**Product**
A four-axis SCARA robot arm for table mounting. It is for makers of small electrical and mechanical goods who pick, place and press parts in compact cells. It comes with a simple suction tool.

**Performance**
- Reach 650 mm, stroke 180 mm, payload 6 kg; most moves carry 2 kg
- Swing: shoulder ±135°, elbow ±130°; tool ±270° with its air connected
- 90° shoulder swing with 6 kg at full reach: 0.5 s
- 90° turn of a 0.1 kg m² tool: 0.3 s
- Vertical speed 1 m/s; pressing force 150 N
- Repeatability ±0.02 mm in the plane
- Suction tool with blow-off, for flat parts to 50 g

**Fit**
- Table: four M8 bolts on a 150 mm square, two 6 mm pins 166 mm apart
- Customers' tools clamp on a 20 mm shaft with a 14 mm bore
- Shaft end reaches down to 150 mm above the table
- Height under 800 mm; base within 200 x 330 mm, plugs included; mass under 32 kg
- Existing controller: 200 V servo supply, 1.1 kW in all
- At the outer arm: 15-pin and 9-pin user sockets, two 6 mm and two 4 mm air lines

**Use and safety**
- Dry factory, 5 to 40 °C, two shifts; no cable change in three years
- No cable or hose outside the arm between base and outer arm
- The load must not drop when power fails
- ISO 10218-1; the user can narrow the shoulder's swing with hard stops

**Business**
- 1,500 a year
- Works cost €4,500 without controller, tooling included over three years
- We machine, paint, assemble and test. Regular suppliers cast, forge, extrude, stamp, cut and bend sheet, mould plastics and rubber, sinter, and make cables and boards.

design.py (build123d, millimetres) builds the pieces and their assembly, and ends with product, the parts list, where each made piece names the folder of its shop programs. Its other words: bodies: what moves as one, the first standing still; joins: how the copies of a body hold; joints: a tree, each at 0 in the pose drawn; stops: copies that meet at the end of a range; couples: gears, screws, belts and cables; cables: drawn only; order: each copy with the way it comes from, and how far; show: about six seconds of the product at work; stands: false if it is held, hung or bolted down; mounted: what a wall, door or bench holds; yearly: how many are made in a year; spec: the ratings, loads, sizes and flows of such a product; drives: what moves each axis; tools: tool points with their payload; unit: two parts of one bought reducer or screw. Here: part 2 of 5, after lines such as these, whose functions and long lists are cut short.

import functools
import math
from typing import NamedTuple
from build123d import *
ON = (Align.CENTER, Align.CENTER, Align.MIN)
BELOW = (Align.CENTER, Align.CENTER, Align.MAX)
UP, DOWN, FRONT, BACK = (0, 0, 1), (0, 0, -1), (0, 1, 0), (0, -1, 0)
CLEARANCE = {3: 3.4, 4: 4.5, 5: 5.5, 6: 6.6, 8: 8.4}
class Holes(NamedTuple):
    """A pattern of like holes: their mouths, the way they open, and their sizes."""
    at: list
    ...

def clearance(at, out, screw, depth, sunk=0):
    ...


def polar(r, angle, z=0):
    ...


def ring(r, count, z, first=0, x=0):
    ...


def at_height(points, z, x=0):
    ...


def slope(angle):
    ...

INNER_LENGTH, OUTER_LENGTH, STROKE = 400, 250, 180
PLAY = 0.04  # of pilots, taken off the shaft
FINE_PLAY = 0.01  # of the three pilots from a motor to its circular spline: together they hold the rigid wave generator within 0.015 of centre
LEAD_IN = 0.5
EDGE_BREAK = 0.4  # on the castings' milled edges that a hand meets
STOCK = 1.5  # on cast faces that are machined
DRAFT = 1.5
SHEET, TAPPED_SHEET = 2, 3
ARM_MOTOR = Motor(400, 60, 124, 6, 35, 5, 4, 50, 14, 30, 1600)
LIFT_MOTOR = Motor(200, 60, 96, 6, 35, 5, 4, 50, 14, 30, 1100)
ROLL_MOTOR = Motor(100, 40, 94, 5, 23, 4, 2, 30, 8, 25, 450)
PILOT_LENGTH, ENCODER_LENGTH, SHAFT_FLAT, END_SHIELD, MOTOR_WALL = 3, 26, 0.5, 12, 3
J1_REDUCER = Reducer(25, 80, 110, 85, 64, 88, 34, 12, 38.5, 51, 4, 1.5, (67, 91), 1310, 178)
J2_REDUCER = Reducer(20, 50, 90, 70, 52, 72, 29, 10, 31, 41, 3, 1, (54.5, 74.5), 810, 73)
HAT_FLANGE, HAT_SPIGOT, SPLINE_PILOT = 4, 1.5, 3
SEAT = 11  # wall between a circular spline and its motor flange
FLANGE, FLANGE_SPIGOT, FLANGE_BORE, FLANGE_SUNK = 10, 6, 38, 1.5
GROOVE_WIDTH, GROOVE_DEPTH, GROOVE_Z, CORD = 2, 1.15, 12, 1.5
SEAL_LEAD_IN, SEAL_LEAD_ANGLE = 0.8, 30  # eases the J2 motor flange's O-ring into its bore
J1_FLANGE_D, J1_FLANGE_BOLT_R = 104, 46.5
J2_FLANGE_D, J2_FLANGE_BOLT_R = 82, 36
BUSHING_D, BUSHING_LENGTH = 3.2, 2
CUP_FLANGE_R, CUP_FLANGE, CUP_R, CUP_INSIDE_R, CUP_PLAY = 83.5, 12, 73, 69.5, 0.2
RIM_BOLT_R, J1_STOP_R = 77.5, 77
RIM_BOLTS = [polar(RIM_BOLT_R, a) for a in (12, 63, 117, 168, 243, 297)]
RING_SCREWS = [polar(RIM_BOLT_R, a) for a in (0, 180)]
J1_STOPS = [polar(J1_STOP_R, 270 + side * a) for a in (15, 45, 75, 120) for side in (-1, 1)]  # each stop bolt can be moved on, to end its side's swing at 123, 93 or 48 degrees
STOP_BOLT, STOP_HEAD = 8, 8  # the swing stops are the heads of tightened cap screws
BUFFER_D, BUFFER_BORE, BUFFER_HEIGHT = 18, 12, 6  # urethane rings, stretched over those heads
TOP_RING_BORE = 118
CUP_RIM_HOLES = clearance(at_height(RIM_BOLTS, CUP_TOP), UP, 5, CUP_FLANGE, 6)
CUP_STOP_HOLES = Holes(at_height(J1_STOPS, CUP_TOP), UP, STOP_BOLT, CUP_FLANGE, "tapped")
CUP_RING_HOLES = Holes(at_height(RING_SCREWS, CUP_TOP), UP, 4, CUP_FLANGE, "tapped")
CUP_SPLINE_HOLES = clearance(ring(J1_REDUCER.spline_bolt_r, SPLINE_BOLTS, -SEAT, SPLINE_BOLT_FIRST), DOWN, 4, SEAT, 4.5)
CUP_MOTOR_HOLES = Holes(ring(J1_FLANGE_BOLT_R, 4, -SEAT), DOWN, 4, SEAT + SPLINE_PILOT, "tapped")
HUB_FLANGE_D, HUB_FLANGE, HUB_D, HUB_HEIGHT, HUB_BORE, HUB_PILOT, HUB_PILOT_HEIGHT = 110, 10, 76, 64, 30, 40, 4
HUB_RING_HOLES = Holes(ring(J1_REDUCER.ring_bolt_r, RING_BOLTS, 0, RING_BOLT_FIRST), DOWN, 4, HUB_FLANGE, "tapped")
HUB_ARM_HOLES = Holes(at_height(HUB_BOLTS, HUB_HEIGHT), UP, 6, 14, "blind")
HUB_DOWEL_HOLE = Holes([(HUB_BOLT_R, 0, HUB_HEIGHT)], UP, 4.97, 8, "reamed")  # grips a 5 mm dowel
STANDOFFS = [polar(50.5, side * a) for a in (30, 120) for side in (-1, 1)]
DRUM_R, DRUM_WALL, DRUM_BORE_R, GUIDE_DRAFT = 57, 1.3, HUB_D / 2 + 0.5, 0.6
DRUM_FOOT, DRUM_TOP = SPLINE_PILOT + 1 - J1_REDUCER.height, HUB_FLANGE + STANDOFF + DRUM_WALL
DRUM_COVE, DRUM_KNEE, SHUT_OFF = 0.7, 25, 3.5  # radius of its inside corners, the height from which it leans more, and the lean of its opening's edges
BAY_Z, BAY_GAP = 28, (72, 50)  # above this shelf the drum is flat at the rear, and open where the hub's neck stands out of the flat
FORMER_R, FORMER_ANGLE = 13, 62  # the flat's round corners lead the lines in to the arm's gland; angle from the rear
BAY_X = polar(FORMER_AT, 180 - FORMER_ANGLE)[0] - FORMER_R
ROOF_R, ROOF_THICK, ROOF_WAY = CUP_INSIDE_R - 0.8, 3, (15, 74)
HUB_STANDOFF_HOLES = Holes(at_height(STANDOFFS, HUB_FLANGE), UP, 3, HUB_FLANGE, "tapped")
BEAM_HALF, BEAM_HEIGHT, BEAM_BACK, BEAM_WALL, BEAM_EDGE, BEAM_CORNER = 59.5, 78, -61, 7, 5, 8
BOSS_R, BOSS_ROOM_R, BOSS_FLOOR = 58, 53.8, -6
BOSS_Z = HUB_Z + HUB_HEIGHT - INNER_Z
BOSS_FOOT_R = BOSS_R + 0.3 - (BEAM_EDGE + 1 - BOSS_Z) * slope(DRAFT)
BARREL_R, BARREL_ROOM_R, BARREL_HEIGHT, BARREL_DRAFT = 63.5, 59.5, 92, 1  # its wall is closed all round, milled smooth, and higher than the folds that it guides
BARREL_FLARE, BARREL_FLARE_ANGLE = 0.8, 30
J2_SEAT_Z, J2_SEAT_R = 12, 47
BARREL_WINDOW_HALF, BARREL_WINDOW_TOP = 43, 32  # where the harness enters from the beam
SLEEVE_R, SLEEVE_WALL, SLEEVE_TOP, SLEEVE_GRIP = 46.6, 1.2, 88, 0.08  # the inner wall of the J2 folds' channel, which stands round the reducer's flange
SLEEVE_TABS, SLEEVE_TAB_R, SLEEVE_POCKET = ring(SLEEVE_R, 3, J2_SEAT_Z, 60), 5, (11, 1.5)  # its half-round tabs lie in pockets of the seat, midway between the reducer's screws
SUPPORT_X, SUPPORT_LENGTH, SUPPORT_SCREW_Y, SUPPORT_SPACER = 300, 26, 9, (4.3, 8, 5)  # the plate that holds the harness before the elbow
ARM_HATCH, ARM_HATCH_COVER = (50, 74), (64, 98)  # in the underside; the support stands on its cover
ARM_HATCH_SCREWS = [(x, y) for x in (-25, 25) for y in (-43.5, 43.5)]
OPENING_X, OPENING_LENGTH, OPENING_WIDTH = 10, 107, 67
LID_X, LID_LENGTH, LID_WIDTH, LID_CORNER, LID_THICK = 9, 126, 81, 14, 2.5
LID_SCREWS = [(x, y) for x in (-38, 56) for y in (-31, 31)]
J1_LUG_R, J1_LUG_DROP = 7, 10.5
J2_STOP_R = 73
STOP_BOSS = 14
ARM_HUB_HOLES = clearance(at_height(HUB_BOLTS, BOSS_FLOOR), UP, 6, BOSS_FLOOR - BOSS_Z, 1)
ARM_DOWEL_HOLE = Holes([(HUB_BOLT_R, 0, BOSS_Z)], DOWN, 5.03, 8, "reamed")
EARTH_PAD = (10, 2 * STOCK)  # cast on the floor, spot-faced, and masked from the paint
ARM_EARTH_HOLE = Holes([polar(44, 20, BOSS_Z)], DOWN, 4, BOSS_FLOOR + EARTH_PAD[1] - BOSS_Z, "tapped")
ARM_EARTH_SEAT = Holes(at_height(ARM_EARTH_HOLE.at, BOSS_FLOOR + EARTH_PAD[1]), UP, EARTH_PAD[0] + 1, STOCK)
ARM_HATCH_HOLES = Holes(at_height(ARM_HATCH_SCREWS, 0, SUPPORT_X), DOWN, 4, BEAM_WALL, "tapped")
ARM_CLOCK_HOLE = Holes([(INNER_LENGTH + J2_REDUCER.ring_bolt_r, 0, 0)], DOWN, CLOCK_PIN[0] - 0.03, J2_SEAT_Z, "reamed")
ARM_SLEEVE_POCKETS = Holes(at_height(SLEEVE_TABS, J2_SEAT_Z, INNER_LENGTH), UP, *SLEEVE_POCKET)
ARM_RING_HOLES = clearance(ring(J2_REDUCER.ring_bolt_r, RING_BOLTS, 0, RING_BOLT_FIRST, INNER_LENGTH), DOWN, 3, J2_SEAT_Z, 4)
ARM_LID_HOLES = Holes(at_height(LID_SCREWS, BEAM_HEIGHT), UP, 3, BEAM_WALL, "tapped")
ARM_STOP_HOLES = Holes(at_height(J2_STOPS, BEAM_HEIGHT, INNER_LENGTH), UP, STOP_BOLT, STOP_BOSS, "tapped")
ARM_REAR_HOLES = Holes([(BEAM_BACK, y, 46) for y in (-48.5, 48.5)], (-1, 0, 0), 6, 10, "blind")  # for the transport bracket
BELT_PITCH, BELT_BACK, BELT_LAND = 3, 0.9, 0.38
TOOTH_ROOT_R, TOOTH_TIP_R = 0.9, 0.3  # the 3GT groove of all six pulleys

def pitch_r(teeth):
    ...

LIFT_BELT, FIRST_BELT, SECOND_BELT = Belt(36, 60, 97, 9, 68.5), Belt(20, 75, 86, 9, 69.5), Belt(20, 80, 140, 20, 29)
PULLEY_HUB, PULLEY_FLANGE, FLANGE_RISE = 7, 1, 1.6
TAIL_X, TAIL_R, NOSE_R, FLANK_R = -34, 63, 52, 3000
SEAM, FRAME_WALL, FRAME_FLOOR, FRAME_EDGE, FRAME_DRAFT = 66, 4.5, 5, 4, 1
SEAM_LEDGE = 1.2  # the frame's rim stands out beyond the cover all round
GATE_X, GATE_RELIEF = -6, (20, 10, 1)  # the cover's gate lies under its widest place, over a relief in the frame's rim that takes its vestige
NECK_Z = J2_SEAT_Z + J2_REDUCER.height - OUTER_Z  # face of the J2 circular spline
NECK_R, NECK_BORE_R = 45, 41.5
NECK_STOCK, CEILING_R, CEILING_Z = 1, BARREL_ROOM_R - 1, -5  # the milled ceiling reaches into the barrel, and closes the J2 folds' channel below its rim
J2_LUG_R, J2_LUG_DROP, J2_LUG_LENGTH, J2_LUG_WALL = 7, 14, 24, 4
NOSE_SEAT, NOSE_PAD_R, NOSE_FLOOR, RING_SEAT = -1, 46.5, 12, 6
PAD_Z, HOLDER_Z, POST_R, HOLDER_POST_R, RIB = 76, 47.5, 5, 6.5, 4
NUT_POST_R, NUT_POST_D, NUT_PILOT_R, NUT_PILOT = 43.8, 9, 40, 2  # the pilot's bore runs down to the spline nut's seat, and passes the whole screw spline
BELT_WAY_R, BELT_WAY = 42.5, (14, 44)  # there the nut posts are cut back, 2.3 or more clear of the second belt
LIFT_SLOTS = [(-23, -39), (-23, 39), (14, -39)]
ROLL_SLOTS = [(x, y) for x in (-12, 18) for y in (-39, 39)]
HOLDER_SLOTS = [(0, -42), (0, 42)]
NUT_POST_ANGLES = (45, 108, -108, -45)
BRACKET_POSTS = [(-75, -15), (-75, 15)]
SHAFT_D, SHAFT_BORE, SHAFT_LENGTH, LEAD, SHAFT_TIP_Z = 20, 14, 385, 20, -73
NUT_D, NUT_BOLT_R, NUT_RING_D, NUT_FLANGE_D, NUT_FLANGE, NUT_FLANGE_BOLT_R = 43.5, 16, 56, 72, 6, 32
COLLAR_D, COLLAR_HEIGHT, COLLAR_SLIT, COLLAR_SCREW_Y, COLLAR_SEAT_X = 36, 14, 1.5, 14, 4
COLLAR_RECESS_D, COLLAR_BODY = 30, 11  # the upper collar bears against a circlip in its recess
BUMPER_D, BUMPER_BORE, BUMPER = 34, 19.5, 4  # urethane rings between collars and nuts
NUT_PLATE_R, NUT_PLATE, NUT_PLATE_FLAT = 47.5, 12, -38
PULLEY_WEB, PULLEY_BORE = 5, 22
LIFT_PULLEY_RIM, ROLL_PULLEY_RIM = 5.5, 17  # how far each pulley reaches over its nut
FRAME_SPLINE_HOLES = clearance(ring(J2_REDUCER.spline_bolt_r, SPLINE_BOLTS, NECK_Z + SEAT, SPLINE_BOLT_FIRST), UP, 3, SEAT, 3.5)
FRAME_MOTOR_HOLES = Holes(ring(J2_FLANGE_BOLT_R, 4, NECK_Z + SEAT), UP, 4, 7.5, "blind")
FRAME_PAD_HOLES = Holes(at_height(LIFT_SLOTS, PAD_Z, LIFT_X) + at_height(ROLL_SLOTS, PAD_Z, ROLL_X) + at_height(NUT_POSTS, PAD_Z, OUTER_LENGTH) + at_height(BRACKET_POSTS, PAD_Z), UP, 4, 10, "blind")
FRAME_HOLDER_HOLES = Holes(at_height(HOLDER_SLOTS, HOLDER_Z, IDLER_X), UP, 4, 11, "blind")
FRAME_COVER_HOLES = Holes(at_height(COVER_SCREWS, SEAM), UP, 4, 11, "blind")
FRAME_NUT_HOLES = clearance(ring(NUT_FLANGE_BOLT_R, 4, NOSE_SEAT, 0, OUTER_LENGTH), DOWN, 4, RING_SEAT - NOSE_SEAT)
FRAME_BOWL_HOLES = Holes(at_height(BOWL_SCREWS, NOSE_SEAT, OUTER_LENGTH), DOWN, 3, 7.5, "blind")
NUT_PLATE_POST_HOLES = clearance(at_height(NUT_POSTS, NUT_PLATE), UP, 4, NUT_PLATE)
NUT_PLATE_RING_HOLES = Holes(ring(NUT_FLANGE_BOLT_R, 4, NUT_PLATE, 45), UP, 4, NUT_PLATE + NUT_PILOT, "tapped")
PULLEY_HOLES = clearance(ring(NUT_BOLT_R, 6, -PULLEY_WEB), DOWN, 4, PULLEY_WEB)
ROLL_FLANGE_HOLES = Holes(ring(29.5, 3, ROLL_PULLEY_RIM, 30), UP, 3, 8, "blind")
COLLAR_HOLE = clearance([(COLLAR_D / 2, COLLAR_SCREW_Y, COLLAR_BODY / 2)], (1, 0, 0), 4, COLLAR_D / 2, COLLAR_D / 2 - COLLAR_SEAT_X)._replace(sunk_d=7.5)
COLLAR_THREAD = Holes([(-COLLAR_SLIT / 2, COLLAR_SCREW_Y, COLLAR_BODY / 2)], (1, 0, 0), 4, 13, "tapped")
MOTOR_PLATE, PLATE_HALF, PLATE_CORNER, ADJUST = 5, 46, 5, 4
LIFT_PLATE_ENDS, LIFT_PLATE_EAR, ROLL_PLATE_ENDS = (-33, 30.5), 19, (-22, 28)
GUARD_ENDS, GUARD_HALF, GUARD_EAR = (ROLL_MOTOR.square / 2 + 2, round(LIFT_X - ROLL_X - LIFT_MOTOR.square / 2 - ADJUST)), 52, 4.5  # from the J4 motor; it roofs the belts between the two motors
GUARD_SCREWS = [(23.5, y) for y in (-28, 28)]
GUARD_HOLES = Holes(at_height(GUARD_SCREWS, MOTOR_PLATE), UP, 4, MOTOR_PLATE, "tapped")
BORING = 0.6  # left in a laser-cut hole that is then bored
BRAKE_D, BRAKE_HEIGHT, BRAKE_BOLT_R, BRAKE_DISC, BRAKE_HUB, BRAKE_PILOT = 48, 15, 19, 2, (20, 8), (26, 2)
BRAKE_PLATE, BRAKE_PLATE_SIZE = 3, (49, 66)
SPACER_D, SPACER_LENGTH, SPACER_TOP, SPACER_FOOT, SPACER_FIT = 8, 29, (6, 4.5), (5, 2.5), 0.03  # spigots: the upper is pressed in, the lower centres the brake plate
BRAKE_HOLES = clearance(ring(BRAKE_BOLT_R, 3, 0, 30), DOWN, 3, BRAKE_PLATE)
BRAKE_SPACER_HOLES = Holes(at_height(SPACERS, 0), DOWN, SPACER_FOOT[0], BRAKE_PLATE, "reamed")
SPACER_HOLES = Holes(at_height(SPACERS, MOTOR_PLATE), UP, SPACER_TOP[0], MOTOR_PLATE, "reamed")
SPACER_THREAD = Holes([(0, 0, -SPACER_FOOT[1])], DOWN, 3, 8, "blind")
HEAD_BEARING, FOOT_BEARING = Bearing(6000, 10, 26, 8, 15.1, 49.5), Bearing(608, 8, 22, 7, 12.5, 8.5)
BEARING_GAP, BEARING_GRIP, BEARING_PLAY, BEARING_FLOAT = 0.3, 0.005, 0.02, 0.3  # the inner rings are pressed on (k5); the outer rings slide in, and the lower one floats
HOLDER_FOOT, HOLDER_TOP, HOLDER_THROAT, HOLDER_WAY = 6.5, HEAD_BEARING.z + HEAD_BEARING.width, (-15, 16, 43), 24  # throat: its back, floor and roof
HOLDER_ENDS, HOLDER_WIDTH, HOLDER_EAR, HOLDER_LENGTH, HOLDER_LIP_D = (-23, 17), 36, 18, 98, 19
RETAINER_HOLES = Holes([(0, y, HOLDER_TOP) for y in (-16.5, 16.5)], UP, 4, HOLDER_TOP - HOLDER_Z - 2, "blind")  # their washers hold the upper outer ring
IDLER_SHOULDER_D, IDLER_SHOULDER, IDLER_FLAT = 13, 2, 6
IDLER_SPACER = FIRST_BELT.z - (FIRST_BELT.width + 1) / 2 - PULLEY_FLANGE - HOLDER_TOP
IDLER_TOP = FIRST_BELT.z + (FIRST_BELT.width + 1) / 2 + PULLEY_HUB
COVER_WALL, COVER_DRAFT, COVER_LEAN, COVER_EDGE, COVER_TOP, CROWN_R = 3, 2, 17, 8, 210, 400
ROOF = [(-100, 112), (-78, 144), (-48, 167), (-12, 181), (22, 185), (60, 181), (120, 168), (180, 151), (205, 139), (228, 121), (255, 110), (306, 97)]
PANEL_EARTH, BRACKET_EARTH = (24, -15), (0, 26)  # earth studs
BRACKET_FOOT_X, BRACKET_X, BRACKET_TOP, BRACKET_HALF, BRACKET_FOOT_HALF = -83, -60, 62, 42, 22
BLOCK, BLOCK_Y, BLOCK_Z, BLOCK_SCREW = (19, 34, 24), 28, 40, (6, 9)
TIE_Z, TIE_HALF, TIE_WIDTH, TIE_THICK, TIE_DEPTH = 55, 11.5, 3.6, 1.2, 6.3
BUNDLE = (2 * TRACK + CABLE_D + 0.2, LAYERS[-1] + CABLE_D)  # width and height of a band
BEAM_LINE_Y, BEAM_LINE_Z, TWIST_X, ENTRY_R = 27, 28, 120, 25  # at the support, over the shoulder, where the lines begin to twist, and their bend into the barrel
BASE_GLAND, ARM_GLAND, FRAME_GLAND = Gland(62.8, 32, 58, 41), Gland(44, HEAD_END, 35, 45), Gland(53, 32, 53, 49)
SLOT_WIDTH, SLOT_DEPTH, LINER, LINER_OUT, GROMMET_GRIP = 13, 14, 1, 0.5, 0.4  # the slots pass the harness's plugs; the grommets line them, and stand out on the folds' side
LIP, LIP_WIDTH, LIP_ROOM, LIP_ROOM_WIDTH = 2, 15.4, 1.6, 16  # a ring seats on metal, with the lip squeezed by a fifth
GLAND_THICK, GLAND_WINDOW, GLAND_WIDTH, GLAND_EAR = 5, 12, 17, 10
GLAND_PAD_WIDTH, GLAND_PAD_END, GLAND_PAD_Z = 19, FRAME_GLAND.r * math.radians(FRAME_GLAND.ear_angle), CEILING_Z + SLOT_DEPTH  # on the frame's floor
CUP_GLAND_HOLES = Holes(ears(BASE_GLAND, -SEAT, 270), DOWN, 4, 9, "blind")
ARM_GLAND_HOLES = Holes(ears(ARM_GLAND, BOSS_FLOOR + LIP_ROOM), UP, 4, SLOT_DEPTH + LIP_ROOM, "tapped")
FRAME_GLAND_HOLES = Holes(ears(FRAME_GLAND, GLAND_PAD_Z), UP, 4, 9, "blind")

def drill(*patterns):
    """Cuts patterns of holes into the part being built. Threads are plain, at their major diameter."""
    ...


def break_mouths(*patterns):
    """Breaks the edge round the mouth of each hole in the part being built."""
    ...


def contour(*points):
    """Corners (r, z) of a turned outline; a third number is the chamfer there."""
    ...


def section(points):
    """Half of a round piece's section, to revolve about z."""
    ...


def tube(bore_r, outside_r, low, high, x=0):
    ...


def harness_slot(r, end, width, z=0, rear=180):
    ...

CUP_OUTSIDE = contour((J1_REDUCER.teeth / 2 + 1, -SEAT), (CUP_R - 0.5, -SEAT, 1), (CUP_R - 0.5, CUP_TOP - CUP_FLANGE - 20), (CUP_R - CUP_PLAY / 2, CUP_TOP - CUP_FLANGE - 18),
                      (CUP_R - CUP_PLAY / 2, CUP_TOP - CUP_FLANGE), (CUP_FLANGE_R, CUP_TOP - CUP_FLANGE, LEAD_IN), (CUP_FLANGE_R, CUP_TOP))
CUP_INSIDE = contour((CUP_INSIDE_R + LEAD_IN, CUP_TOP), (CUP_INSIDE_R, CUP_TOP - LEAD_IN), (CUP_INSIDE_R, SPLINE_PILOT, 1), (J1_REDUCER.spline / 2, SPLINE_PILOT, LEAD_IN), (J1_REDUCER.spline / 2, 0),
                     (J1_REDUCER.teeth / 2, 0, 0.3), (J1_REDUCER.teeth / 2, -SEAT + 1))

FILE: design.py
def make_reducer_flange():
    """Hangs in the base's rim. Its floor carries reducer and motor, its wall guides the harness loop."""
    with BuildPart() as cup:
        revolve(section(CUP_OUTSIDE + CUP_INSIDE), Axis.Z)
        drill(CUP_RIM_HOLES, CUP_STOP_HOLES, CUP_RING_HOLES, CUP_SPLINE_HOLES, CUP_MOTOR_HOLES, CUP_GLAND_HOLES)
        for width, depth in ((SLOT_WIDTH, SLOT_DEPTH + 1), (LIP_ROOM_WIDTH, LIP_ROOM)):
            extrude(harness_slot(BASE_GLAND.r, BASE_GLAND.end, width, -SEAT, 270), depth, dir=UP, mode=Mode.SUBTRACT)
    return cup.part


def make_top_ring():
    """Closes the harness room round the inner arm's boss."""
    with BuildPart() as plate:
        with BuildSketch():
            Circle(CUP_FLANGE_R - 0.2)
            Circle(TOP_RING_BORE / 2, mode=Mode.SUBTRACT)
            for places, d in ((RIM_BOLTS, 8), (RING_SCREWS, CLEARANCE[4]), (J1_STOPS, CLEARANCE[STOP_BOLT])):
                with Locations(*places):
                    Circle(d / 2, mode=Mode.SUBTRACT)
        extrude(amount=SHEET)
    return plate.part


def flange_outside(d, reducer):
    spigot = (reducer.teeth - FINE_PLAY) / 2
    return contour((ARM_MOTOR.pilot / 2 + LEAD_IN, 0), (d / 2, 0, LEAD_IN), (d / 2, FLANGE, LEAD_IN), (spigot, FLANGE), (spigot, FLANGE + FLANGE_SPIGOT, LEAD_IN), (FLANGE_BORE / 2, FLANGE + FLANGE_SPIGOT))


FLANGE_INSIDE = [(FLANGE_BORE / 2, PILOT_LENGTH + GROOVE_DEPTH), (ARM_MOTOR.pilot / 2, PILOT_LENGTH + GROOVE_DEPTH), (ARM_MOTOR.pilot / 2, LEAD_IN)]
FLANGE_MOTOR_HOLES = Holes(ring(ARM_MOTOR.bolt_r, 4, 0, 45), DOWN, 5, FLANGE, "tapped")


def flange_holes(bolt_r):
    return clearance(ring(bolt_r, 4, 0), DOWN, 4, FLANGE, FLANGE_SUNK)


def motor_flange(d, bolt_r, reducer):
    """z = 0 takes the motor's face, with an O-ring before its pilot; the spigot with its O-ring centres the motor on the circular spline."""
    spigot = (reducer.teeth - FINE_PLAY) / 2
    with BuildPart() as flange:
        revolve(section(flange_outside(d, reducer) + FLANGE_INSIDE), Axis.Z)
        add(tube(spigot - GROOVE_DEPTH, spigot + 1, GROOVE_Z, GROOVE_Z + GROOVE_WIDTH), mode=Mode.SUBTRACT)
        drill(FLANGE_MOTOR_HOLES, flange_holes(bolt_r))
    return flange.part


def make_j1_motor_flange():
    return motor_flange(J1_FLANGE_D, J1_FLANGE_BOLT_R, J1_REDUCER)


def make_j2_motor_flange():
    return motor_flange(J2_FLANGE_D, J2_FLANGE_BOLT_R, J2_REDUCER)


def make_bushing():
    """Lies under the second set screw of a wave generator, and spares the motor's shaft."""
    with BuildPart() as bushing:
        Cylinder(BUSHING_D / 2, BUSHING_LENGTH, align=ON)
    return bushing.part


HUB_OUTSIDE = contour((0, -HAT_SPIGOT), ((J1_REDUCER.race - PLAY) / 2, -HAT_SPIGOT, LEAD_IN), ((J1_REDUCER.race - PLAY) / 2, 0), (HUB_FLANGE_D / 2, 0, LEAD_IN), (HUB_FLANGE_D / 2, HUB_FLANGE, 1),
                      (HUB_D / 2, HUB_FLANGE, 3), (HUB_D / 2, HUB_HEIGHT, 1), ((HUB_PILOT - PLAY) / 2, HUB_HEIGHT), ((HUB_PILOT - PLAY) / 2, HUB_HEIGHT + HUB_PILOT_HEIGHT, LEAD_IN), (HUB_BORE / 2, HUB_HEIGHT + HUB_PILOT_HEIGHT))


def make_hub():
    with BuildPart() as hub:
        revolve(section(HUB_OUTSIDE + [(HUB_BORE / 2, HUB_FLANGE), (0, HUB_FLANGE)]), Axis.Z)
        drill(HUB_RING_HOLES, HUB_ARM_HOLES, HUB_DOWEL_HOLE, HUB_STANDOFF_HOLES)
    return hub.part


def drum(wall):
    """The drum as a solid; with a wall, the room inside it."""
    shelf, foot, edge = BAY_Z - wall, DRUM_R - wall, DRUM_COVE + DRUM_WALL - wall
    r = foot - (DRUM_KNEE - DRUM_FOOT) * slope(GUIDE_DRAFT)
    with BuildPart() as solid:
        revolve(section([(0, DRUM_FOOT), (foot, DRUM_FOOT), (r, DRUM_KNEE), (r - (shelf - DRUM_KNEE) * slope(DRAFT), shelf), (0, shelf)]).rotate(Axis.Z, 180), Axis.Z)
        fillet(solid.edges().group_by(Axis.Z)[-1], edge)
        with BuildSketch(Plane.XY.offset(DRUM_KNEE)) as bay:
            Circle(r)
            with Locations((BAY_X + wall, 0)):
                Rectangle(DRUM_R, 2 * DRUM_R, align=(Align.MAX, Align.CENTER), mode=Mode.SUBTRACT)
            fillet(bay.vertices().group_by(Axis.X)[0], FORMER_R - wall)
        extrude(amount=DRUM_TOP - wall - DRUM_KNEE, taper=DRAFT)
        fillet(solid.edges().group_by(Axis.Z)[-1], edge)
        fillet(solid.edges().sort_by_distance((BAY_X + wall, 0, shelf))[0], DRUM_COVE + wall)
    return solid.part


def drum_openings():
    """What the mould's upper half forms: the way for the hub's neck, and the screw holes."""
    height = DRUM_TOP - BAY_Z + 2 * DRUM_WALL
    grow = height * slope(SHUT_OFF)
    with BuildPart() as plugs:
        with BuildSketch(Plane((0, 0, DRUM_TOP), (0, 1, 0), (-1, 0, 0))):
            Trapezoid(BAY_GAP[1] + 2 * grow, height, 90 - SHUT_OFF, align=(Align.CENTER, Align.MIN))
        extrude(amount=BAY_GAP[0] / 2)
        with Locations((0, 0, DRUM_TOP)):
            Cone(DRUM_BORE_R, DRUM_BORE_R + grow, height, align=BELOW)
        with Locations(*at_height(STANDOFFS, DRUM_TOP)):
            Cylinder(CLEARANCE[3] / 2, DRUM_WALL, align=BELOW)
    return plugs.part


def make_drum():
    """Covers the hub's flange and its screws down to the reducer flange's floor."""
    with BuildPart() as guide:
        add(drum(0))
        add([drum(DRUM_WALL), drum_openings()], mode=Mode.SUBTRACT)
    return guide.part


def drum_roof_blank():
    with BuildSketch() as blank:
        Circle(ROOF_R)
        Circle(DRUM_BORE_R, mode=Mode.SUBTRACT)
        with Locations((BAY_X, 0)):
            RectangleRounded(*ROOF_WAY, 5, align=(Align.MAX, Align.CENTER), mode=Mode.SUBTRACT)
        fillet(blank.vertices().sort_by_distance((BAY_X, 0, 0))[:2], 1)
        with Locations(*STANDOFFS):
            Circle(CLEARANCE[3] / 2, mode=Mode.SUBTRACT)
    return blank.sketch


def make_drum_roof():
    """Goes on when the folds are laid; their upper runs lie against it."""
    with BuildPart() as plate:
        extrude(drum_roof_blank(), ROOF_THICK)
    return plate.part


def make_buffer():
    with BuildPart() as buffer:
        Cylinder(BUFFER_D / 2, BUFFER_HEIGHT, align=ON)
        Hole(BUFFER_BORE / 2)
    return buffer.part


# Inner arm
@functools.cache
def inner_arm_outside():
    """Parted at half the beam's height."""
    middle = BEAM_HEIGHT / 2
    with BuildPart() as beam:
        with BuildSketch(Plane.XY.offset(middle)):
            with Locations(((BEAM_BACK + INNER_LENGTH + BEAM_CORNER) / 2, 0)):
                RectangleRounded(INNER_LENGTH + BEAM_CORNER - BEAM_BACK, 2 * BEAM_HALF, BEAM_CORNER)
        extrude(amount=middle, both=True, taper=DRAFT)
        fillet(beam.edges().group_by(Axis.Z)[-1] + beam.edges().group_by(Axis.Z)[0], BEAM_EDGE)
    with BuildPart() as barrel:
        top, bottom = BARREL_R - (BARREL_HEIGHT - middle) * slope(BARREL_DRAFT), BARREL_R - middle * slope(BARREL_DRAFT)
        revolve(section([(0, 0), (bottom, 0), (BARREL_R, middle), (top, BARREL_HEIGHT), (0, BARREL_HEIGHT)]), Axis.Z)
        fillet(barrel.edges().filter_by(GeomType.CIRCLE).sort_by(Axis.Z)[0], BEAM_EDGE - 1)
        fillet(barrel.edges().filter_by(GeomType.CIRCLE).sort_by(Axis.Z)[-1], 1.5)
    with BuildPart() as arm:
        add(beam.part)
        with Locations((INNER_LENGTH, 0, 0)):
            add(barrel.part)
        with BuildSketch(Plane.XY.offset(BEAM_EDGE + 1)):
            Circle(BOSS_R + 0.3)
        extrude(amount=BOSS_Z - STOCK - BEAM_EDGE - 1, taper=DRAFT)
        with BuildSketch():  # the lug that meets the base's buffers
            with Locations((J1_STOP_R - 15, 0)):
                SlotCenterToCenter(30, 2 * J1_LUG_R)
        extrude(amount=-J1_LUG_DROP, taper=2)
    return arm.part


@functools.cache
def inner_arm_room(prints=20):
    """The sand core, running out through the lid's opening, the hatch, the elbow and the hub's bore."""
    half = BEAM_HALF - BEAM_WALL + 0.5
    with BuildPart() as room:
        with BuildSketch(Plane.XY.offset(BEAM_WALL)):
            with Locations(((BEAM_BACK + BEAM_WALL + INNER_LENGTH) / 2, 0)):
                RectangleRounded(INNER_LENGTH - BEAM_BACK - BEAM_WALL, 2 * half, BEAM_CORNER)
        extrude(amount=BEAM_HEIGHT - 2 * BEAM_WALL)
        fillet(room.edges().group_by(Axis.Z)[-1] + room.edges().group_by(Axis.Z)[0], 3)
        with Locations((INNER_LENGTH, 0, 0)):
            Cylinder(BARREL_R - 0.5, BEAM_HEIGHT, align=ON, mode=Mode.SUBTRACT)
        with BuildSketch(Plane.YZ.offset(INNER_LENGTH)):
            with Locations((0, (BEAM_WALL + BARREL_WINDOW_TOP) / 2)):
                RectangleRounded(2 * BARREL_WINDOW_HALF, BARREL_WINDOW_TOP - BEAM_WALL, 3)
        extrude(amount=-BARREL_R - 3)
        with BuildSketch(Plane.XY.offset(BEAM_WALL)):
            with Locations((SUPPORT_X, 0)):
                RectangleRounded(*ARM_HATCH, BEAM_CORNER)
        extrude(amount=-BEAM_WALL - prints)
        with Locations((0, 0, BOSS_FLOOR)):
            Cylinder(BOSS_ROOM_R, BEAM_HEIGHT / 2, align=ON)
        with Locations(*ARM_EARTH_SEAT.at):
            Cylinder(EARTH_PAD[0] / 2, EARTH_PAD[1], align=BELOW, mode=Mode.SUBTRACT)
        with Locations(*ARM_GLAND_HOLES.at):
            Cylinder(GLAND_EAR / 2, LIP_ROOM, align=BELOW, mode=Mode.SUBTRACT)
        Cylinder(HUB_PILOT / 2 - 2, prints - BOSS_Z, align=BELOW)
        with BuildSketch(Plane.XY.offset(BEAM_HEIGHT / 2)):
            with Locations((OPENING_X, 0)):
                SlotOverall(OPENING_LENGTH, OPENING_WIDTH)
        extrude(amount=BEAM_HEIGHT / 2 + prints)
        with Locations((INNER_LENGTH, 0, BEAM_WALL)):
            Cylinder(BARREL_ROOM_R - STOCK, BARREL_HEIGHT + prints - BEAM_WALL, align=ON)
            Cylinder(BARREL_ROOM_R + 0.3, J2_SEAT_Z + 1 - BEAM_WALL, align=ON)  # the cutter's run-out
            Cylinder(J2_SEAT_R, J2_SEAT_Z + HAT_SPIGOT + 1 - BEAM_WALL, align=ON, mode=Mode.SUBTRACT)
        with Locations(*ARM_STOP_HOLES.at):
            Cylinder(STOP_BOLT, STOP_BOSS, align=BELOW, mode=Mode.SUBTRACT)
        with Locations(*[(x + 9, y + math.copysign(2, y), z) for x, y, z in ARM_REAR_HOLES.at]):
            Box(18, 16, 14, mode=Mode.SUBTRACT)
    return room.part


def make_inner_arm():
    with BuildPart() as arm:
        add(inner_arm_outside())
        add(inner_arm_room(), mode=Mode.SUBTRACT)
        split(bisect_by=Plane.XY.offset(BOSS_Z), keep=Keep.TOP)
        with Locations((0, 0, BOSS_Z)):
            Cylinder(HUB_PILOT / 2, -BOSS_Z, align=ON, mode=Mode.SUBTRACT)
            Cone(HUB_PILOT / 2 + LEAD_IN, HUB_PILOT / 2 - 1, 1 + LEAD_IN, align=ON, mode=Mode.SUBTRACT)
        spigot, top = (J2_REDUCER.race - PLAY) / 2, J2_SEAT_Z + HAT_SPIGOT
        seat = section([(0, top), (spigot, top), (spigot, J2_SEAT_Z), (BARREL_ROOM_R, J2_SEAT_Z), (BARREL_ROOM_R, BARREL_HEIGHT - BARREL_FLARE / slope(BARREL_FLARE_ANGLE)),
                        (BARREL_ROOM_R + BARREL_FLARE, BARREL_HEIGHT), (0, BARREL_HEIGHT)])
        revolve(seat.moved(Pos(INNER_LENGTH, 0, 0)), Axis((INNER_LENGTH, 0, 0), UP), mode=Mode.SUBTRACT)
        revolve(section([(BOSS_FOOT_R - EDGE_BREAK, BOSS_Z), (BOSS_FOOT_R + 1, BOSS_Z), (BOSS_FOOT_R + 1, BOSS_Z + EDGE_BREAK + 1)]), Axis.Z, mode=Mode.SUBTRACT)
        extrude(harness_slot(ARM_GLAND.r, ARM_GLAND.end, SLOT_WIDTH, BOSS_Z), SLOT_DEPTH, dir=UP, mode=Mode.SUBTRACT)
        drill(ARM_HUB_HOLES, ARM_DOWEL_HOLE, ARM_EARTH_HOLE, ARM_EARTH_SEAT, ARM_GLAND_HOLES, ARM_HATCH_HOLES, ARM_RING_HOLES, ARM_CLOCK_HOLE, ARM_SLEEVE_POCKETS, ARM_LID_HOLES, ARM_STOP_HOLES, ARM_REAR_HOLES)
        break_mouths(ARM_RING_HOLES, ARM_STOP_HOLES, ARM_REAR_HOLES)
    return arm.part


SLEEVE_FLARE = (SLEEVE_TOP - J2_SEAT_Z) * slope(GUIDE_DRAFT)
SLEEVE_OUTSIDE = [(SLEEVE_R, J2_SEAT_Z), (SLEEVE_R + SLEEVE_FLARE, SLEEVE_TOP)]
SLEEVE_INSIDE = [(SLEEVE_R + SLEEVE_FLARE - SLEEVE_WALL, SLEEVE_TOP), (SLEEVE_R - SLEEVE_WALL, J2_SEAT_Z + 2 * HAT_FLANGE), (J2_REDUCER.outside / 2, J2_SEAT_Z + HAT_FLANGE), ((J2_REDUCER.outside - SLEEVE_GRIP) / 2, J2_SEAT_Z)]


def make_guide_sleeve():
    """At the inner arm's heights. The folds are laid round it in the open; the frame's neck then comes down inside it, and cannot touch them."""
    lean = SLEEVE_WALL * slope(DRAFT)
    with BuildPart() as tabs:  # the reducer's flange centres the sleeve, and holds it down by these, warm or cold
        with Locations(*SLEEVE_TABS):
            Cone(SLEEVE_TAB_R - lean, SLEEVE_TAB_R, SLEEVE_WALL, align=BELOW)
        with Locations((0, 0, J2_SEAT_Z)):
            Cone(SLEEVE_R - lean, SLEEVE_R, SLEEVE_WALL, align=BELOW, mode=Mode.INTERSECT)
    with BuildPart() as sleeve:
        revolve(section(SLEEVE_OUTSIDE + SLEEVE_INSIDE), Axis.Z)
        add(tabs.part)
    return sleeve.part


TIE_SLOT = (2.5, 5)
SUPPORT_HOLES = Holes([(0, y, 0) for y in (-SUPPORT_SCREW_Y, SUPPORT_SCREW_Y)], DOWN, 4, TAPPED_SHEET, "tapped")


def support_blank():
    with BuildSketch() as blank:
        RectangleRounded(SUPPORT_LENGTH, 2 * BEAM_LINE_Y + BUNDLE[0], 3)
        with Locations(*[(0, side * (BEAM_LINE_Y - (BUNDLE[0] + TIE_SLOT[0]) / 2)) for side in (-1, 1)]):
            Rectangle(*TIE_SLOT[::-1], mode=Mode.SUBTRACT)
    return blank.sketch


def make_cable_support():
    """Both bands are tied to it at their marks, in the open hatch, which sets the length of the elbow's folds."""
    with BuildPart() as plate:
        extrude(support_blank(), TAPPED_SHEET)
        drill(SUPPORT_HOLES)
    return plate.part


def make_hatch_cover():
    with BuildPart() as plate:
        with BuildSketch():
            RectangleRounded(*ARM_HATCH_COVER, 5)
            with Locations(*ARM_HATCH_SCREWS, *SUPPORT_HOLES.at):
                Circle(CLEARANCE[4] / 2, mode=Mode.SUBTRACT)
        extrude(amount=SHEET)
    return plate.part


LID_HOLES = [(x - LID_X, y) for x, y in LID_SCREWS]
LID_SINK = 6.8  # for ISO 10642 M3


def lid_outside():
    with BuildPart() as lid:
        with BuildSketch() as outline:
            Circle(LID_LENGTH / 2)
            Rectangle(2 * LID_LENGTH, LID_WIDTH, mode=Mode.INTERSECT)
            fillet(outline.vertices().filter_by(lambda v: abs(v.Y) > 1), LID_CORNER)
        extrude(amount=LID_THICK, taper=5)
        fillet(lid.edges().group_by(Axis.Z)[-1], 1.2)
    return lid.part


def make_lid():
    with BuildPart() as lid:
        add(lid_outside())
        with BuildSketch():  # the lip that sits in the arm's opening
            with Locations((OPENING_X - LID_X, 0)):
                SlotOverall(OPENING_LENGTH - 2, OPENING_WIDTH - 2)
                SlotOverall(OPENING_LENGTH - 5, OPENING_WIDTH - 5, mode=Mode.SUBTRACT)
        extrude(amount=-2)
        with Locations(*at_height(LID_HOLES, LID_THICK)):
            CounterSinkHole(CLEARANCE[3] / 2, LID_SINK / 2, LID_THICK, 90)
    return lid.part


# Outer arm
def plan(inset=0.0, z=0.0, lean=0.0):
    """The outer arm's outline from above: a round tail and nose, joined by slightly convex flanks."""
    tail = TAIL_X + lean
    a, b, d = FLANK_R - TAIL_R, FLANK_R - NOSE_R, OUTER_LENGTH - tail
    along = (a * a - b * b + d * d) / (2 * d)
    centre = Vector(tail + along, -math.sqrt(a * a - along * along), z)
    left = [centre + (Vector(x, 0, z) - centre).normalized() * (FLANK_R - inset) for x in (tail, OUTER_LENGTH / 2, OUTER_LENGTH)]
    right = [Vector(p.X, -p.Y, z) for p in left]
    ways = [Vector(UP).cross(p - centre) for p in (left[2], left[0])]
    flanks = Edge.make_spline(left[::-1], ways), Edge.make_spline(right, [Vector(-v.X, v.Y, 0) for v in ways[::-1]])
    ends = Edge.make_three_point_arc(left[0], (tail - TAIL_R + inset, 0, z), right[0]), Edge.make_three_point_arc(right[2], (OUTER_LENGTH + NOSE_R - inset, 0, z), left[2])
    return Face(Wire([flanks[0], ends[0], flanks[1], ends[1]]))


def gate_at():
    """On the outer edge of the top cover's rim."""
    return plan().outer_wire().closest_points((GATE_X, 2 * TAIL_R, 0))[0]


@functools.cache
def frame_outside():
    """Parted at the seam."""
    neck_foot, neck, ceiling = NECK_Z - SPLINE_PILOT - STOCK, NECK_R + NECK_STOCK, CEILING_Z - STOCK
    neck_top = neck + (ceiling - neck_foot) * slope(FRAME_DRAFT)
    with BuildPart() as frame:
        loft([plan(-SEAM_LEDGE, SEAM), plan(SEAM * slope(FRAME_DRAFT))], ruled=True)
        fillet(frame.edges().group_by(Axis.Z)[0], FRAME_EDGE)
        revolve(section([(0, neck_foot), (neck - 1.5, neck_foot), (neck, neck_foot + 1.5), (neck_top, ceiling), (CEILING_R - 0.3, ceiling), (CEILING_R, FRAME_EDGE), (0, FRAME_EDGE)]), Axis.Z)
        with BuildSketch():  # the lug that meets the inner arm's buffers
            with Locations((J2_STOP_R + J2_LUG_LENGTH / 2, 0)):
                SlotCenterToCenter(J2_LUG_LENGTH, 2 * J2_LUG_R)
        extrude(amount=-J2_LUG_DROP, taper=2)
        with BuildSketch():
            with Locations((OUTER_LENGTH, 0)):
                Circle(NOSE_PAD_R)
        extrude(amount=NOSE_SEAT - STOCK, taper=3)
    return frame.part

def gland_pocket():
    """The gland's slot is cast nearly through, or its pad would be a lump."""
    with BuildPart() as pocket:
        extrude(-harness_slot(FRAME_GLAND.r - 1, FRAME_GLAND.end, SLOT_WIDTH - 3 * STOCK, GLAND_PAD_Z + STOCK).face(), SLOT_DEPTH, taper=3 * FRAME_DRAFT)
    return pocket.part


@functools.cache
def frame_room():
    """The room inside the frame, before its posts and ribs."""
    with BuildPart() as room:
        loft([plan(FRAME_WALL, SEAM), plan(FRAME_WALL + (SEAM - FRAME_FLOOR) * slope(DRAFT), FRAME_FLOOR)], ruled=True)
        fillet(room.edges().group_by(Axis.Z)[0], 3)
        with Locations((OUTER_LENGTH, 0, NOSE_FLOOR)):
            Cone(NOSE_R + 1, NOSE_R, NOSE_FLOOR, align=BELOW, mode=Mode.SUBTRACT)
        for x, r, floor, hole in ((0, NECK_BORE_R - STOCK - 0.5, NECK_Z + SEAT + STOCK, J2_REDUCER.teeth / 2 - 2), (OUTER_LENGTH, NUT_RING_D / 2 - 2, NOSE_SEAT - STOCK, 0),
                                  (OUTER_LENGTH, NUT_PILOT_R - 2 * STOCK, RING_SEAT + STOCK, 0)):
            with Locations((x, 0, floor)):
                Cone(r, r + (NOSE_FLOOR + 1 - floor) * slope(DRAFT), NOSE_FLOOR + 1 - floor, align=ON)
            if hole:
                with Locations((x, 0, floor)):
                    Cone(hole - 0.5, hole, SEAT + SPLINE_PILOT + 2 * STOCK, align=BELOW)
        add(gland_pocket())
        with BuildSketch(Plane.XY.offset(FRAME_FLOOR)):  # the stop lug is cored out
            with Locations((J2_STOP_R + J2_LUG_LENGTH / 2, 0)):
                SlotCenterToCenter(J2_LUG_LENGTH, 2 * (J2_LUG_R - J2_LUG_WALL))
        extrude(amount=-J2_LUG_DROP, taper=2)
    return room.part


@functools.cache
def frame_posts():
    posts = [(x, y, z + STOCK) for x, y, z in FRAME_PAD_HOLES.at + FRAME_HOLDER_HOLES.at]
    with BuildPart() as part:
        for x, y, z in posts + FRAME_COVER_HOLES.at:
            r = HOLDER_POST_R if z < SEAM else NUT_POST_D / 2 if x > OUTER_LENGTH - NOSE_R + 20 else POST_R
            with Locations((x, y, FRAME_FLOOR - 1)):
                Cone(r + (z - FRAME_FLOOR) * slope(FRAME_DRAFT), r, z - FRAME_FLOOR + 1, align=ON)
        for x, y, z in posts:
            if x < OUTER_LENGTH - NOSE_R:  # a rib ties the post to the wall
                with BuildSketch(Plane.XY.offset(min(z, SEAM) - 6)):
                    with Locations((x - 12, y) if x < 0 else (x, y + math.copysign(12, y))):
                        Rectangle(24, RIB, rotation=0 if x < 0 else 90)
                extrude(amount=FRAME_FLOOR + 5 - min(z, SEAM), taper=-FRAME_DRAFT)
        with BuildSketch(Plane.XY.offset(SEAM)):  # the nut plate's posts stand so near the wall that the gap is filled
            for angle in NUT_POST_ANGLES:
                with Locations(Pos(OUTER_LENGTH, 0) * Rot(0, 0, angle) * Pos(NUT_POST_R + 6, 0)):
                    Rectangle(12, 2 * RIB)
        extrude(amount=FRAME_FLOOR - SEAM, taper=-FRAME_DRAFT)
        extrude(harness_slot(FRAME_GLAND.r, GLAND_PAD_END, GLAND_PAD_WIDTH, FRAME_FLOOR), GLAND_PAD_Z + STOCK - FRAME_FLOOR, dir=UP, taper=2 * FRAME_DRAFT)
        add(gland_pocket(), mode=Mode.SUBTRACT)
        with BuildPart(mode=Mode.INTERSECT):
            loft([plan(1 + SEAM * slope(DRAFT)), plan(1, SEAM), plan(1, 2 * PAD_Z)], ruled=True)
    return part.part


@functools.cache
def frame_casting():
    with BuildPart() as frame:
        add(frame_outside())
        add(frame_room(), mode=Mode.SUBTRACT)
        add(frame_posts())
    return frame.part


def make_frame():
    with BuildPart() as frame:
        add(frame_casting())
        split(bisect_by=Plane.XY.offset(PAD_Z), keep=Keep.BOTTOM)
        split(bisect_by=Plane.XY.offset(NECK_Z - SPLINE_PILOT), keep=Keep.TOP)
        spline, bore, foot = J2_REDUCER.spline / 2, J2_REDUCER.teeth / 2, NECK_Z - SPLINE_PILOT
        revolve(section([(0, foot), (spline + LEAD_IN, foot), (spline, foot + LEAD_IN), (spline, NECK_Z), (bore, NECK_Z), (bore, NECK_Z + SEAT - SEAL_LEAD_IN / slope(SEAL_LEAD_ANGLE)),
                         (bore + SEAL_LEAD_IN, NECK_Z + SEAT), (NECK_BORE_R, NECK_Z + SEAT), (NECK_BORE_R, NOSE_FLOOR), (0, NOSE_FLOOR)]), Axis.Z, mode=Mode.SUBTRACT)
        with Locations((OUTER_LENGTH, 0, NOSE_SEAT)):
            Cylinder(NOSE_R, 2 * STOCK, align=BELOW, mode=Mode.SUBTRACT)
            Cylinder(NUT_RING_D / 2, NOSE_FLOOR - NOSE_SEAT, align=ON, mode=Mode.SUBTRACT)
        with Locations((OUTER_LENGTH, 0, RING_SEAT)):
            Cone(NUT_RING_D / 2 - 1, NUT_RING_D / 2 + LEAD_IN, 1 + LEAD_IN, align=BELOW, mode=Mode.SUBTRACT)
            Cylinder(NUT_PILOT_R, PAD_Z, align=ON, mode=Mode.SUBTRACT)
        add(tube(0, BELT_WAY_R, *BELT_WAY, OUTER_LENGTH), mode=Mode.SUBTRACT)
        add(tube(NECK_R, BARREL_ROOM_R, foot, CEILING_Z), mode=Mode.SUBTRACT)
        with BuildSketch(Plane.XY.offset(SEAM)):
            with Locations(gate_at()):
                SlotOverall(*GATE_RELIEF[:2], align=(Align.CENTER, Align.MAX))
        extrude(amount=-GATE_RELIEF[2], mode=Mode.SUBTRACT)
        with Locations(*FRAME_HOLDER_HOLES.at):
            Cylinder(8, 2 * STOCK, align=ON, mode=Mode.SUBTRACT)
        extrude(harness_slot(FRAME_GLAND.r, GLAND_PAD_END, GLAND_PAD_WIDTH + 1, GLAND_PAD_Z), STOCK, dir=UP, mode=Mode.SUBTRACT)
        for width, depth in ((SLOT_WIDTH, SLOT_DEPTH), (LIP_ROOM_WIDTH, LIP_ROOM)):
            extrude(harness_slot(FRAME_GLAND.r, FRAME_GLAND.end, width, GLAND_PAD_Z), depth, dir=DOWN, mode=Mode.SUBTRACT)
        drill(FRAME_SPLINE_HOLES, FRAME_MOTOR_HOLES, FRAME_GLAND_HOLES, FRAME_PAD_HOLES, FRAME_HOLDER_HOLES, FRAME_COVER_HOLES, FRAME_NUT_HOLES, FRAME_BOWL_HOLES)
    return frame.part


def motor_holes(motor):
    return Holes(ring(motor.bolt_r, motor.screws, MOTOR_PLATE, 45), UP, motor.screw, MOTOR_PLATE, "tapped")


def lift_plate_blank():
    (back, front), half = LIFT_PLATE_ENDS, LIFT_MOTOR.square / 2 + 3
    with BuildSketch() as blank:
        Polygon((back, -PLATE_HALF), (LIFT_PLATE_EAR, -PLATE_HALF), (front, -half), (front, half), (LIFT_PLATE_EAR, PLATE_HALF), (back, PLATE_HALF), align=None)
        fillet(blank.vertices(), PLATE_CORNER)
        Circle((LIFT_MOTOR.pilot - BORING) / 2, mode=Mode.SUBTRACT)
        with Locations(*LIFT_SLOTS):
            SlotCenterToCenter(ADJUST, 5, mode=Mode.SUBTRACT)
    return blank.sketch


def make_lift_plate():
    with BuildPart() as plate:
        extrude(lift_plate_blank(), MOTOR_PLATE)
        Hole(LIFT_MOTOR.pilot / 2)
        drill(motor_holes(LIFT_MOTOR), SPACER_HOLES)
    return plate.part


def roll_plate_blank():
    back, front = ROLL_PLATE_ENDS
    with BuildSketch() as blank:
        with Locations(((back + front) / 2, 0)):
            RectangleRounded(front - back, 2 * PLATE_HALF, PLATE_CORNER)
        Circle((ROLL_MOTOR.pilot - BORING) / 2, mode=Mode.SUBTRACT)
        with Locations(*ROLL_SLOTS):
            SlotCenterToCenter(ADJUST, 5, mode=Mode.SUBTRACT)
    return blank.sketch


def make_roll_plate():
    with BuildPart() as plate:
        extrude(roll_plate_blank(), MOTOR_PLATE)
        Hole(ROLL_MOTOR.pilot / 2)
        drill(motor_holes(ROLL_MOTOR), SPACER_HOLES, GUARD_HOLES)
    return plate.part


def guard_blank():
    back, front = GUARD_ENDS
    with BuildSketch() as blank:
        with Locations(((back + front) / 2, 0)):
            RectangleRounded(front - back, 2 * GUARD_HALF, PLATE_CORNER)
        with Locations(*GUARD_SCREWS):
            Circle(GUARD_EAR)
            Circle(CLEARANCE[4] / 2, mode=Mode.SUBTRACT)
    return blank.sketch


def make_belt_guard():
    """Stands on the J4 motor plate, and keeps the user plate's lines off the large idler pulley and the belts."""
    with BuildPart() as plate:
        extrude(guard_blank(), SHEET)
    return plate.part


def brake_plate_blank():
    with BuildSketch() as blank:
        RectangleRounded(*BRAKE_PLATE_SIZE, 9)
        Circle((BRAKE_PILOT[0] - BORING) / 2, mode=Mode.SUBTRACT)
    return blank.sketch


def make_brake_plate():
    """Hangs under a motor plate, and centres the brake that stands on it."""
    with BuildPart() as plate:
        extrude(brake_plate_blank(), BRAKE_PLATE)
        Hole(BRAKE_PILOT[0] / 2)
        drill(BRAKE_HOLES, BRAKE_SPACER_HOLES)
    return plate.part


SPACER_OUTSIDE = contour((0, -SPACER_FOOT[1]), ((SPACER_FOOT[0] - SPACER_FIT) / 2, -SPACER_FOOT[1], 0.3), ((SPACER_FOOT[0] - SPACER_FIT) / 2, 0), (SPACER_D / 2, 0), (SPACER_D / 2, SPACER_LENGTH),
                         ((SPACER_TOP[0] + SPACER_FIT) / 2, SPACER_LENGTH), ((SPACER_TOP[0] + SPACER_FIT) / 2, SPACER_LENGTH + SPACER_TOP[1], LEAD_IN), (0, SPACER_LENGTH + SPACER_TOP[1]))


def make_brake_spacer():
    """z = 0 takes the brake plate."""
    with BuildPart() as spacer:
        revolve(section(SPACER_OUTSIDE), Axis.Z)
        drill(SPACER_THREAD)
    return spacer.part


def holder_outline(ears):
    with BuildSketch() as outline:
        with Locations((sum(HOLDER_ENDS) / 2, 0)):
            RectangleRounded(HOLDER_ENDS[1] - HOLDER_ENDS[0], HOLDER_WIDTH, 3)
        if ears:
            RectangleRounded(HOLDER_EAR, HOLDER_LENGTH, 4)
            fillet(outline.vertices().sort_by_distance((0, 0, 0))[:4], 4.5)
    return outline.sketch


def bearing_seat(bearing):
    return bearing.outside + BEARING_PLAY


def make_holder():
    """A C-shaped block, at the frame's heights. The second belt is pushed into its throat; the shaft, with both bearings and its pulley, then goes in from above."""
    back, floor, roof_z = HOLDER_THROAT
    head, foot, lip = bearing_seat(HEAD_BEARING) / 2, bearing_seat(FOOT_BEARING) / 2, FOOT_BEARING.z - BEARING_FLOAT
    with BuildPart() as holder:
        extrude(holder_outline(False).moved(Pos(0, 0, HOLDER_FOOT)), HOLDER_Z - HOLDER_FOOT, dir=UP)
        extrude(holder_outline(True).moved(Pos(0, 0, HOLDER_Z)), HOLDER_TOP - HOLDER_Z, dir=UP)
        with Locations((back, 0, floor)):
            Box(HOLDER_LENGTH, HOLDER_LENGTH, roof_z - floor, align=(Align.MIN, Align.CENTER, Align.MIN), mode=Mode.SUBTRACT)
        revolve(section([(0, HOLDER_FOOT), (HOLDER_LIP_D / 2, HOLDER_FOOT), (HOLDER_LIP_D / 2, lip), (foot, lip), (foot, floor - LEAD_IN), (foot + LEAD_IN, floor), (HOLDER_WAY / 2, floor + 1),
                         (HOLDER_WAY / 2, HEAD_BEARING.z), (head, HEAD_BEARING.z), (head, HOLDER_TOP - 0.3), (head + 0.3, HOLDER_TOP), (0, HOLDER_TOP)]), Axis.Z, mode=Mode.SUBTRACT)
        with BuildSketch(Plane.XY.offset(HOLDER_Z)):
            with Locations(*HOLDER_SLOTS):
                SlotCenterToCenter(ADJUST, 5)
        extrude(amount=HOLDER_TOP - HOLDER_Z, mode=Mode.SUBTRACT)
        drill(RETAINER_HOLES)
    return holder.part


IDLER_R, IDLER_COLLAR_Z = (HEAD_BEARING.bore - BEARING_PLAY) / 2, HEAD_BEARING.z - IDLER_SHOULDER
IDLER_OUTSIDE = contour((0, FOOT_BEARING.z), ((FOOT_BEARING.bore + BEARING_GRIP) / 2, FOOT_BEARING.z, LEAD_IN), ((FOOT_BEARING.bore + BEARING_GRIP) / 2, FOOT_BEARING.z + FOOT_BEARING.width),
                        (IDLER_R, FOOT_BEARING.z + FOOT_BEARING.width), (IDLER_R, IDLER_COLLAR_Z), (IDLER_SHOULDER_D / 2, IDLER_COLLAR_Z), (IDLER_SHOULDER_D / 2, HEAD_BEARING.z),
                        ((HEAD_BEARING.bore + BEARING_GRIP) / 2, HEAD_BEARING.z), ((HEAD_BEARING.bore + BEARING_GRIP) / 2, HOLDER_TOP), (IDLER_R, HOLDER_TOP), (IDLER_R, IDLER_TOP, LEAD_IN), (0, IDLER_TOP))
IDLER_FLATS = (IDLER_COLLAR_Z - PULLEY_HUB / 2, IDLER_TOP - PULLEY_HUB / 2)


def make_idler_shaft():
    """At the frame's heights. Each bearing is pressed on from its own end, against a shoulder."""
    with BuildPart() as shaft:
        revolve(section(IDLER_OUTSIDE), Axis.Z)
        with Locations(*[(0, HEAD_BEARING.bore / 2 - SHAFT_FLAT + 1, z) for z in IDLER_FLATS]):
            Box(HEAD_BEARING.bore, 2, IDLER_FLAT, mode=Mode.SUBTRACT)  # flats for the pulleys' set screws
    return shaft.part


def make_idler_spacer():
    with BuildPart() as spacer:
        Cylinder(IDLER_SHOULDER_D / 2, IDLER_SPACER, align=ON)
        Hole(HEAD_BEARING.bore / 2 + 0.1)
    return spacer.part


def tip_r(teeth):
    return pitch_r(teeth) - BELT_LAND


@functools.cache
def toothed(teeth):
    """The section of a 3GT pulley: round grooves, and teeth with rounded tips."""
    r, mouth, corner = tip_r(teeth), TOOTH_ROOT_R + TOOTH_TIP_R, TOOTH_TIP_R * (1 - math.sqrt(0.5))
    half = [(TOOTH_ROOT_R, TOOTH_TIP_R), (TOOTH_ROOT_R + corner, corner), (mouth, 0)]  # along the rim, depth
    tooth = [(-u, depth) for u, depth in half[::-1]] + [(0, mouth)] + half + [(math.pi * r / teeth, 0)]
    points = [polar(r - depth, 360 * k / teeth + math.degrees(u / r)) for k in range(teeth) for u, depth in tooth]
    return Face(Wire([Edge.make_three_point_arc(points[k], points[k + 1], points[(k + 2) % len(points)]) for k in range(0, len(points), 2)]))


def pulley_inside(rim):
    return [(NUT_D / 2 + LEAD_IN, rim), (NUT_D / 2, rim - LEAD_IN), (NUT_D / 2, 0), (PULLEY_BORE / 2, 0), (PULLEY_BORE / 2, -PULLEY_WEB)]


def nut_pulley(teeth, rim, *holes):
    """Cut from toothed bar. z = 0 bolts to the nut's face; the rim is centred on the nut's body."""
    with BuildPart() as pulley:
        extrude(toothed(teeth).moved(Pos(0, 0, -PULLEY_WEB)), PULLEY_WEB + rim, dir=UP)
        revolve(section([(0, rim), *pulley_inside(rim), (0, -PULLEY_WEB)]), Axis.Z, mode=Mode.SUBTRACT)
        drill(PULLEY_HOLES, *holes)
    return pulley.part


def make_screw_pulley():
    return nut_pulley(LIFT_BELT.large, LIFT_PULLEY_RIM)


def make_spline_pulley():
    return nut_pulley(SECOND_BELT.large, ROLL_PULLEY_RIM, ROLL_FLANGE_HOLES)


def belt_flange(teeth, bore, holes, screw):
    """Lies under a nut's pulley, and keeps its belt from running off downward."""
    with BuildPart() as flange:
        with BuildSketch():
            Circle(round(tip_r(teeth) + FLANGE_RISE, 1))
            Circle(bore / 2, mode=Mode.SUBTRACT)
            with Locations(*at_height(holes.at, 0)):
                Circle(CLEARANCE[screw] / 2, mode=Mode.SUBTRACT)
        extrude(amount=SHEET)
    return flange.part


def make_screw_pulley_flange():
    return belt_flange(LIFT_BELT.large, PULLEY_BORE, PULLEY_HOLES, 4)


def make_spline_pulley_flange():
    return belt_flange(SECOND_BELT.large, NUT_D + 1, ROLL_FLANGE_HOLES, 3)


NUT_PLATE_OUTSIDE = contour((NUT_RING_D / 2, -NUT_PILOT), (NUT_PILOT_R - PLAY / 2, -NUT_PILOT, LEAD_IN), (NUT_PILOT_R - PLAY / 2, 0), (NUT_PLATE_R, 0, LEAD_IN), (NUT_PLATE_R, NUT_PLATE, LEAD_IN), (NUT_RING_D / 2 + LEAD_IN, NUT_PLATE))


def make_nut_plate():
    with BuildPart() as plate:
        revolve(section(NUT_PLATE_OUTSIDE + [(NUT_RING_D / 2, NUT_PLATE - LEAD_IN)]), Axis.Z)
        split(bisect_by=Plane.YZ.offset(NUT_PLATE_FLAT), keep=Keep.TOP)  # clears the J3 motor
        drill(NUT_PLATE_POST_HOLES, NUT_PLATE_RING_HOLES)
    return plate.part


COLLAR_SECTION = contour((SHAFT_D / 2, 0, LEAD_IN), (COLLAR_D / 2, 0, LEAD_IN), (COLLAR_D / 2, COLLAR_HEIGHT, LEAD_IN), (COLLAR_RECESS_D / 2, COLLAR_HEIGHT, LEAD_IN),
                         (COLLAR_RECESS_D / 2, COLLAR_BODY), (SHAFT_D / 2, COLLAR_BODY))


def make_collar():
    with BuildPart() as collar:
        revolve(section(COLLAR_SECTION), Axis.Z)
        Box(COLLAR_SLIT, COLLAR_D, COLLAR_HEIGHT, align=(Align.CENTER, Align.MIN, Align.MIN), mode=Mode.SUBTRACT)
        drill(COLLAR_HOLE, COLLAR_THREAD)
    return collar.part


def make_bumper():
    with BuildPart() as bumper:
        Cylinder(BUMPER_D / 2, BUMPER, align=ON)
        Hole(BUMPER_BORE / 2)
    return bumper.part


BRACKET_HOLES = clearance([(BRACKET_X, y + v, BLOCK_Z + BLOCK_SCREW[0]) for y in (-BLOCK_Y, BLOCK_Y) for v in (-BLOCK_SCREW[1], BLOCK_SCREW[1])], (1, 0, 0), 3, SHEET)
BRACKET_EARTH_HOLE = clearance([(BRACKET_X, *BRACKET_EARTH)], (1, 0, 0), 4, SHEET)
BRACKET_SHOULDER = 10  # where the upright widens


def make_harness_bracket():
    """z = 0 lies on the frame's rear posts."""
    with BuildPart() as bracket:
        with BuildSketch(Plane.XZ) as side:
            Polygon((BRACKET_FOOT_X, 0), (BRACKET_X, 0), (BRACKET_X, BRACKET_SHOULDER), (BRACKET_X - SHEET, BRACKET_SHOULDER), (BRACKET_X - SHEET, SHEET), (BRACKET_FOOT_X, SHEET), align=None)
            fillet(side.vertices().sort_by_distance((BRACKET_X, 0, 0))[0], 2 * SHEET)
            fillet(side.vertices().sort_by_distance((BRACKET_X - SHEET, SHEET, 0))[0], SHEET)
        extrude(amount=BRACKET_FOOT_HALF, both=True)
        with BuildSketch(Plane.YZ.offset(BRACKET_X)):
            with Locations((0, (BRACKET_SHOULDER + BRACKET_TOP) / 2)):
                RectangleRounded(2 * BRACKET_HALF, BRACKET_TOP - BRACKET_SHOULDER, 3)
            with Locations((-TIE_HALF, TIE_Z), (TIE_HALF, TIE_Z)):
                Rectangle(*TIE_SLOT, mode=Mode.SUBTRACT)
        extrude(amount=-SHEET)
        drill(BRACKET_HOLES, BRACKET_EARTH_HOLE, clearance(at_height(BRACKET_POSTS, SHEET), UP, 4, SHEET))
    return bracket.part


def roof(wall):
    """All that lies under the cover's crowned top, or a wall's thickness below it."""
    ridge, half = Edge.make_spline([Vector(x, 0, z) for x, z in ROOF]), TAIL_R + 7
    drop = CROWN_R - math.sqrt(CROWN_R ** 2 - half ** 2)
    sections = []
    for k in range(25):
        way = ridge % (k / 24)
        p = ridge @ (k / 24) + Vector(way.Z, 0, -way.X) * wall
        left, right = Vector(p.X, half, p.Z - drop), Vector(p.X, -half, p.Z - drop)
        sections.append(Wire([Edge.make_three_point_arc(right, p, left), *Wire.make_polygon([left, (p.X, half, -20), (p.X, -half, -20), right], close=False).edges()]))
    return Solid.make_loft(sections)
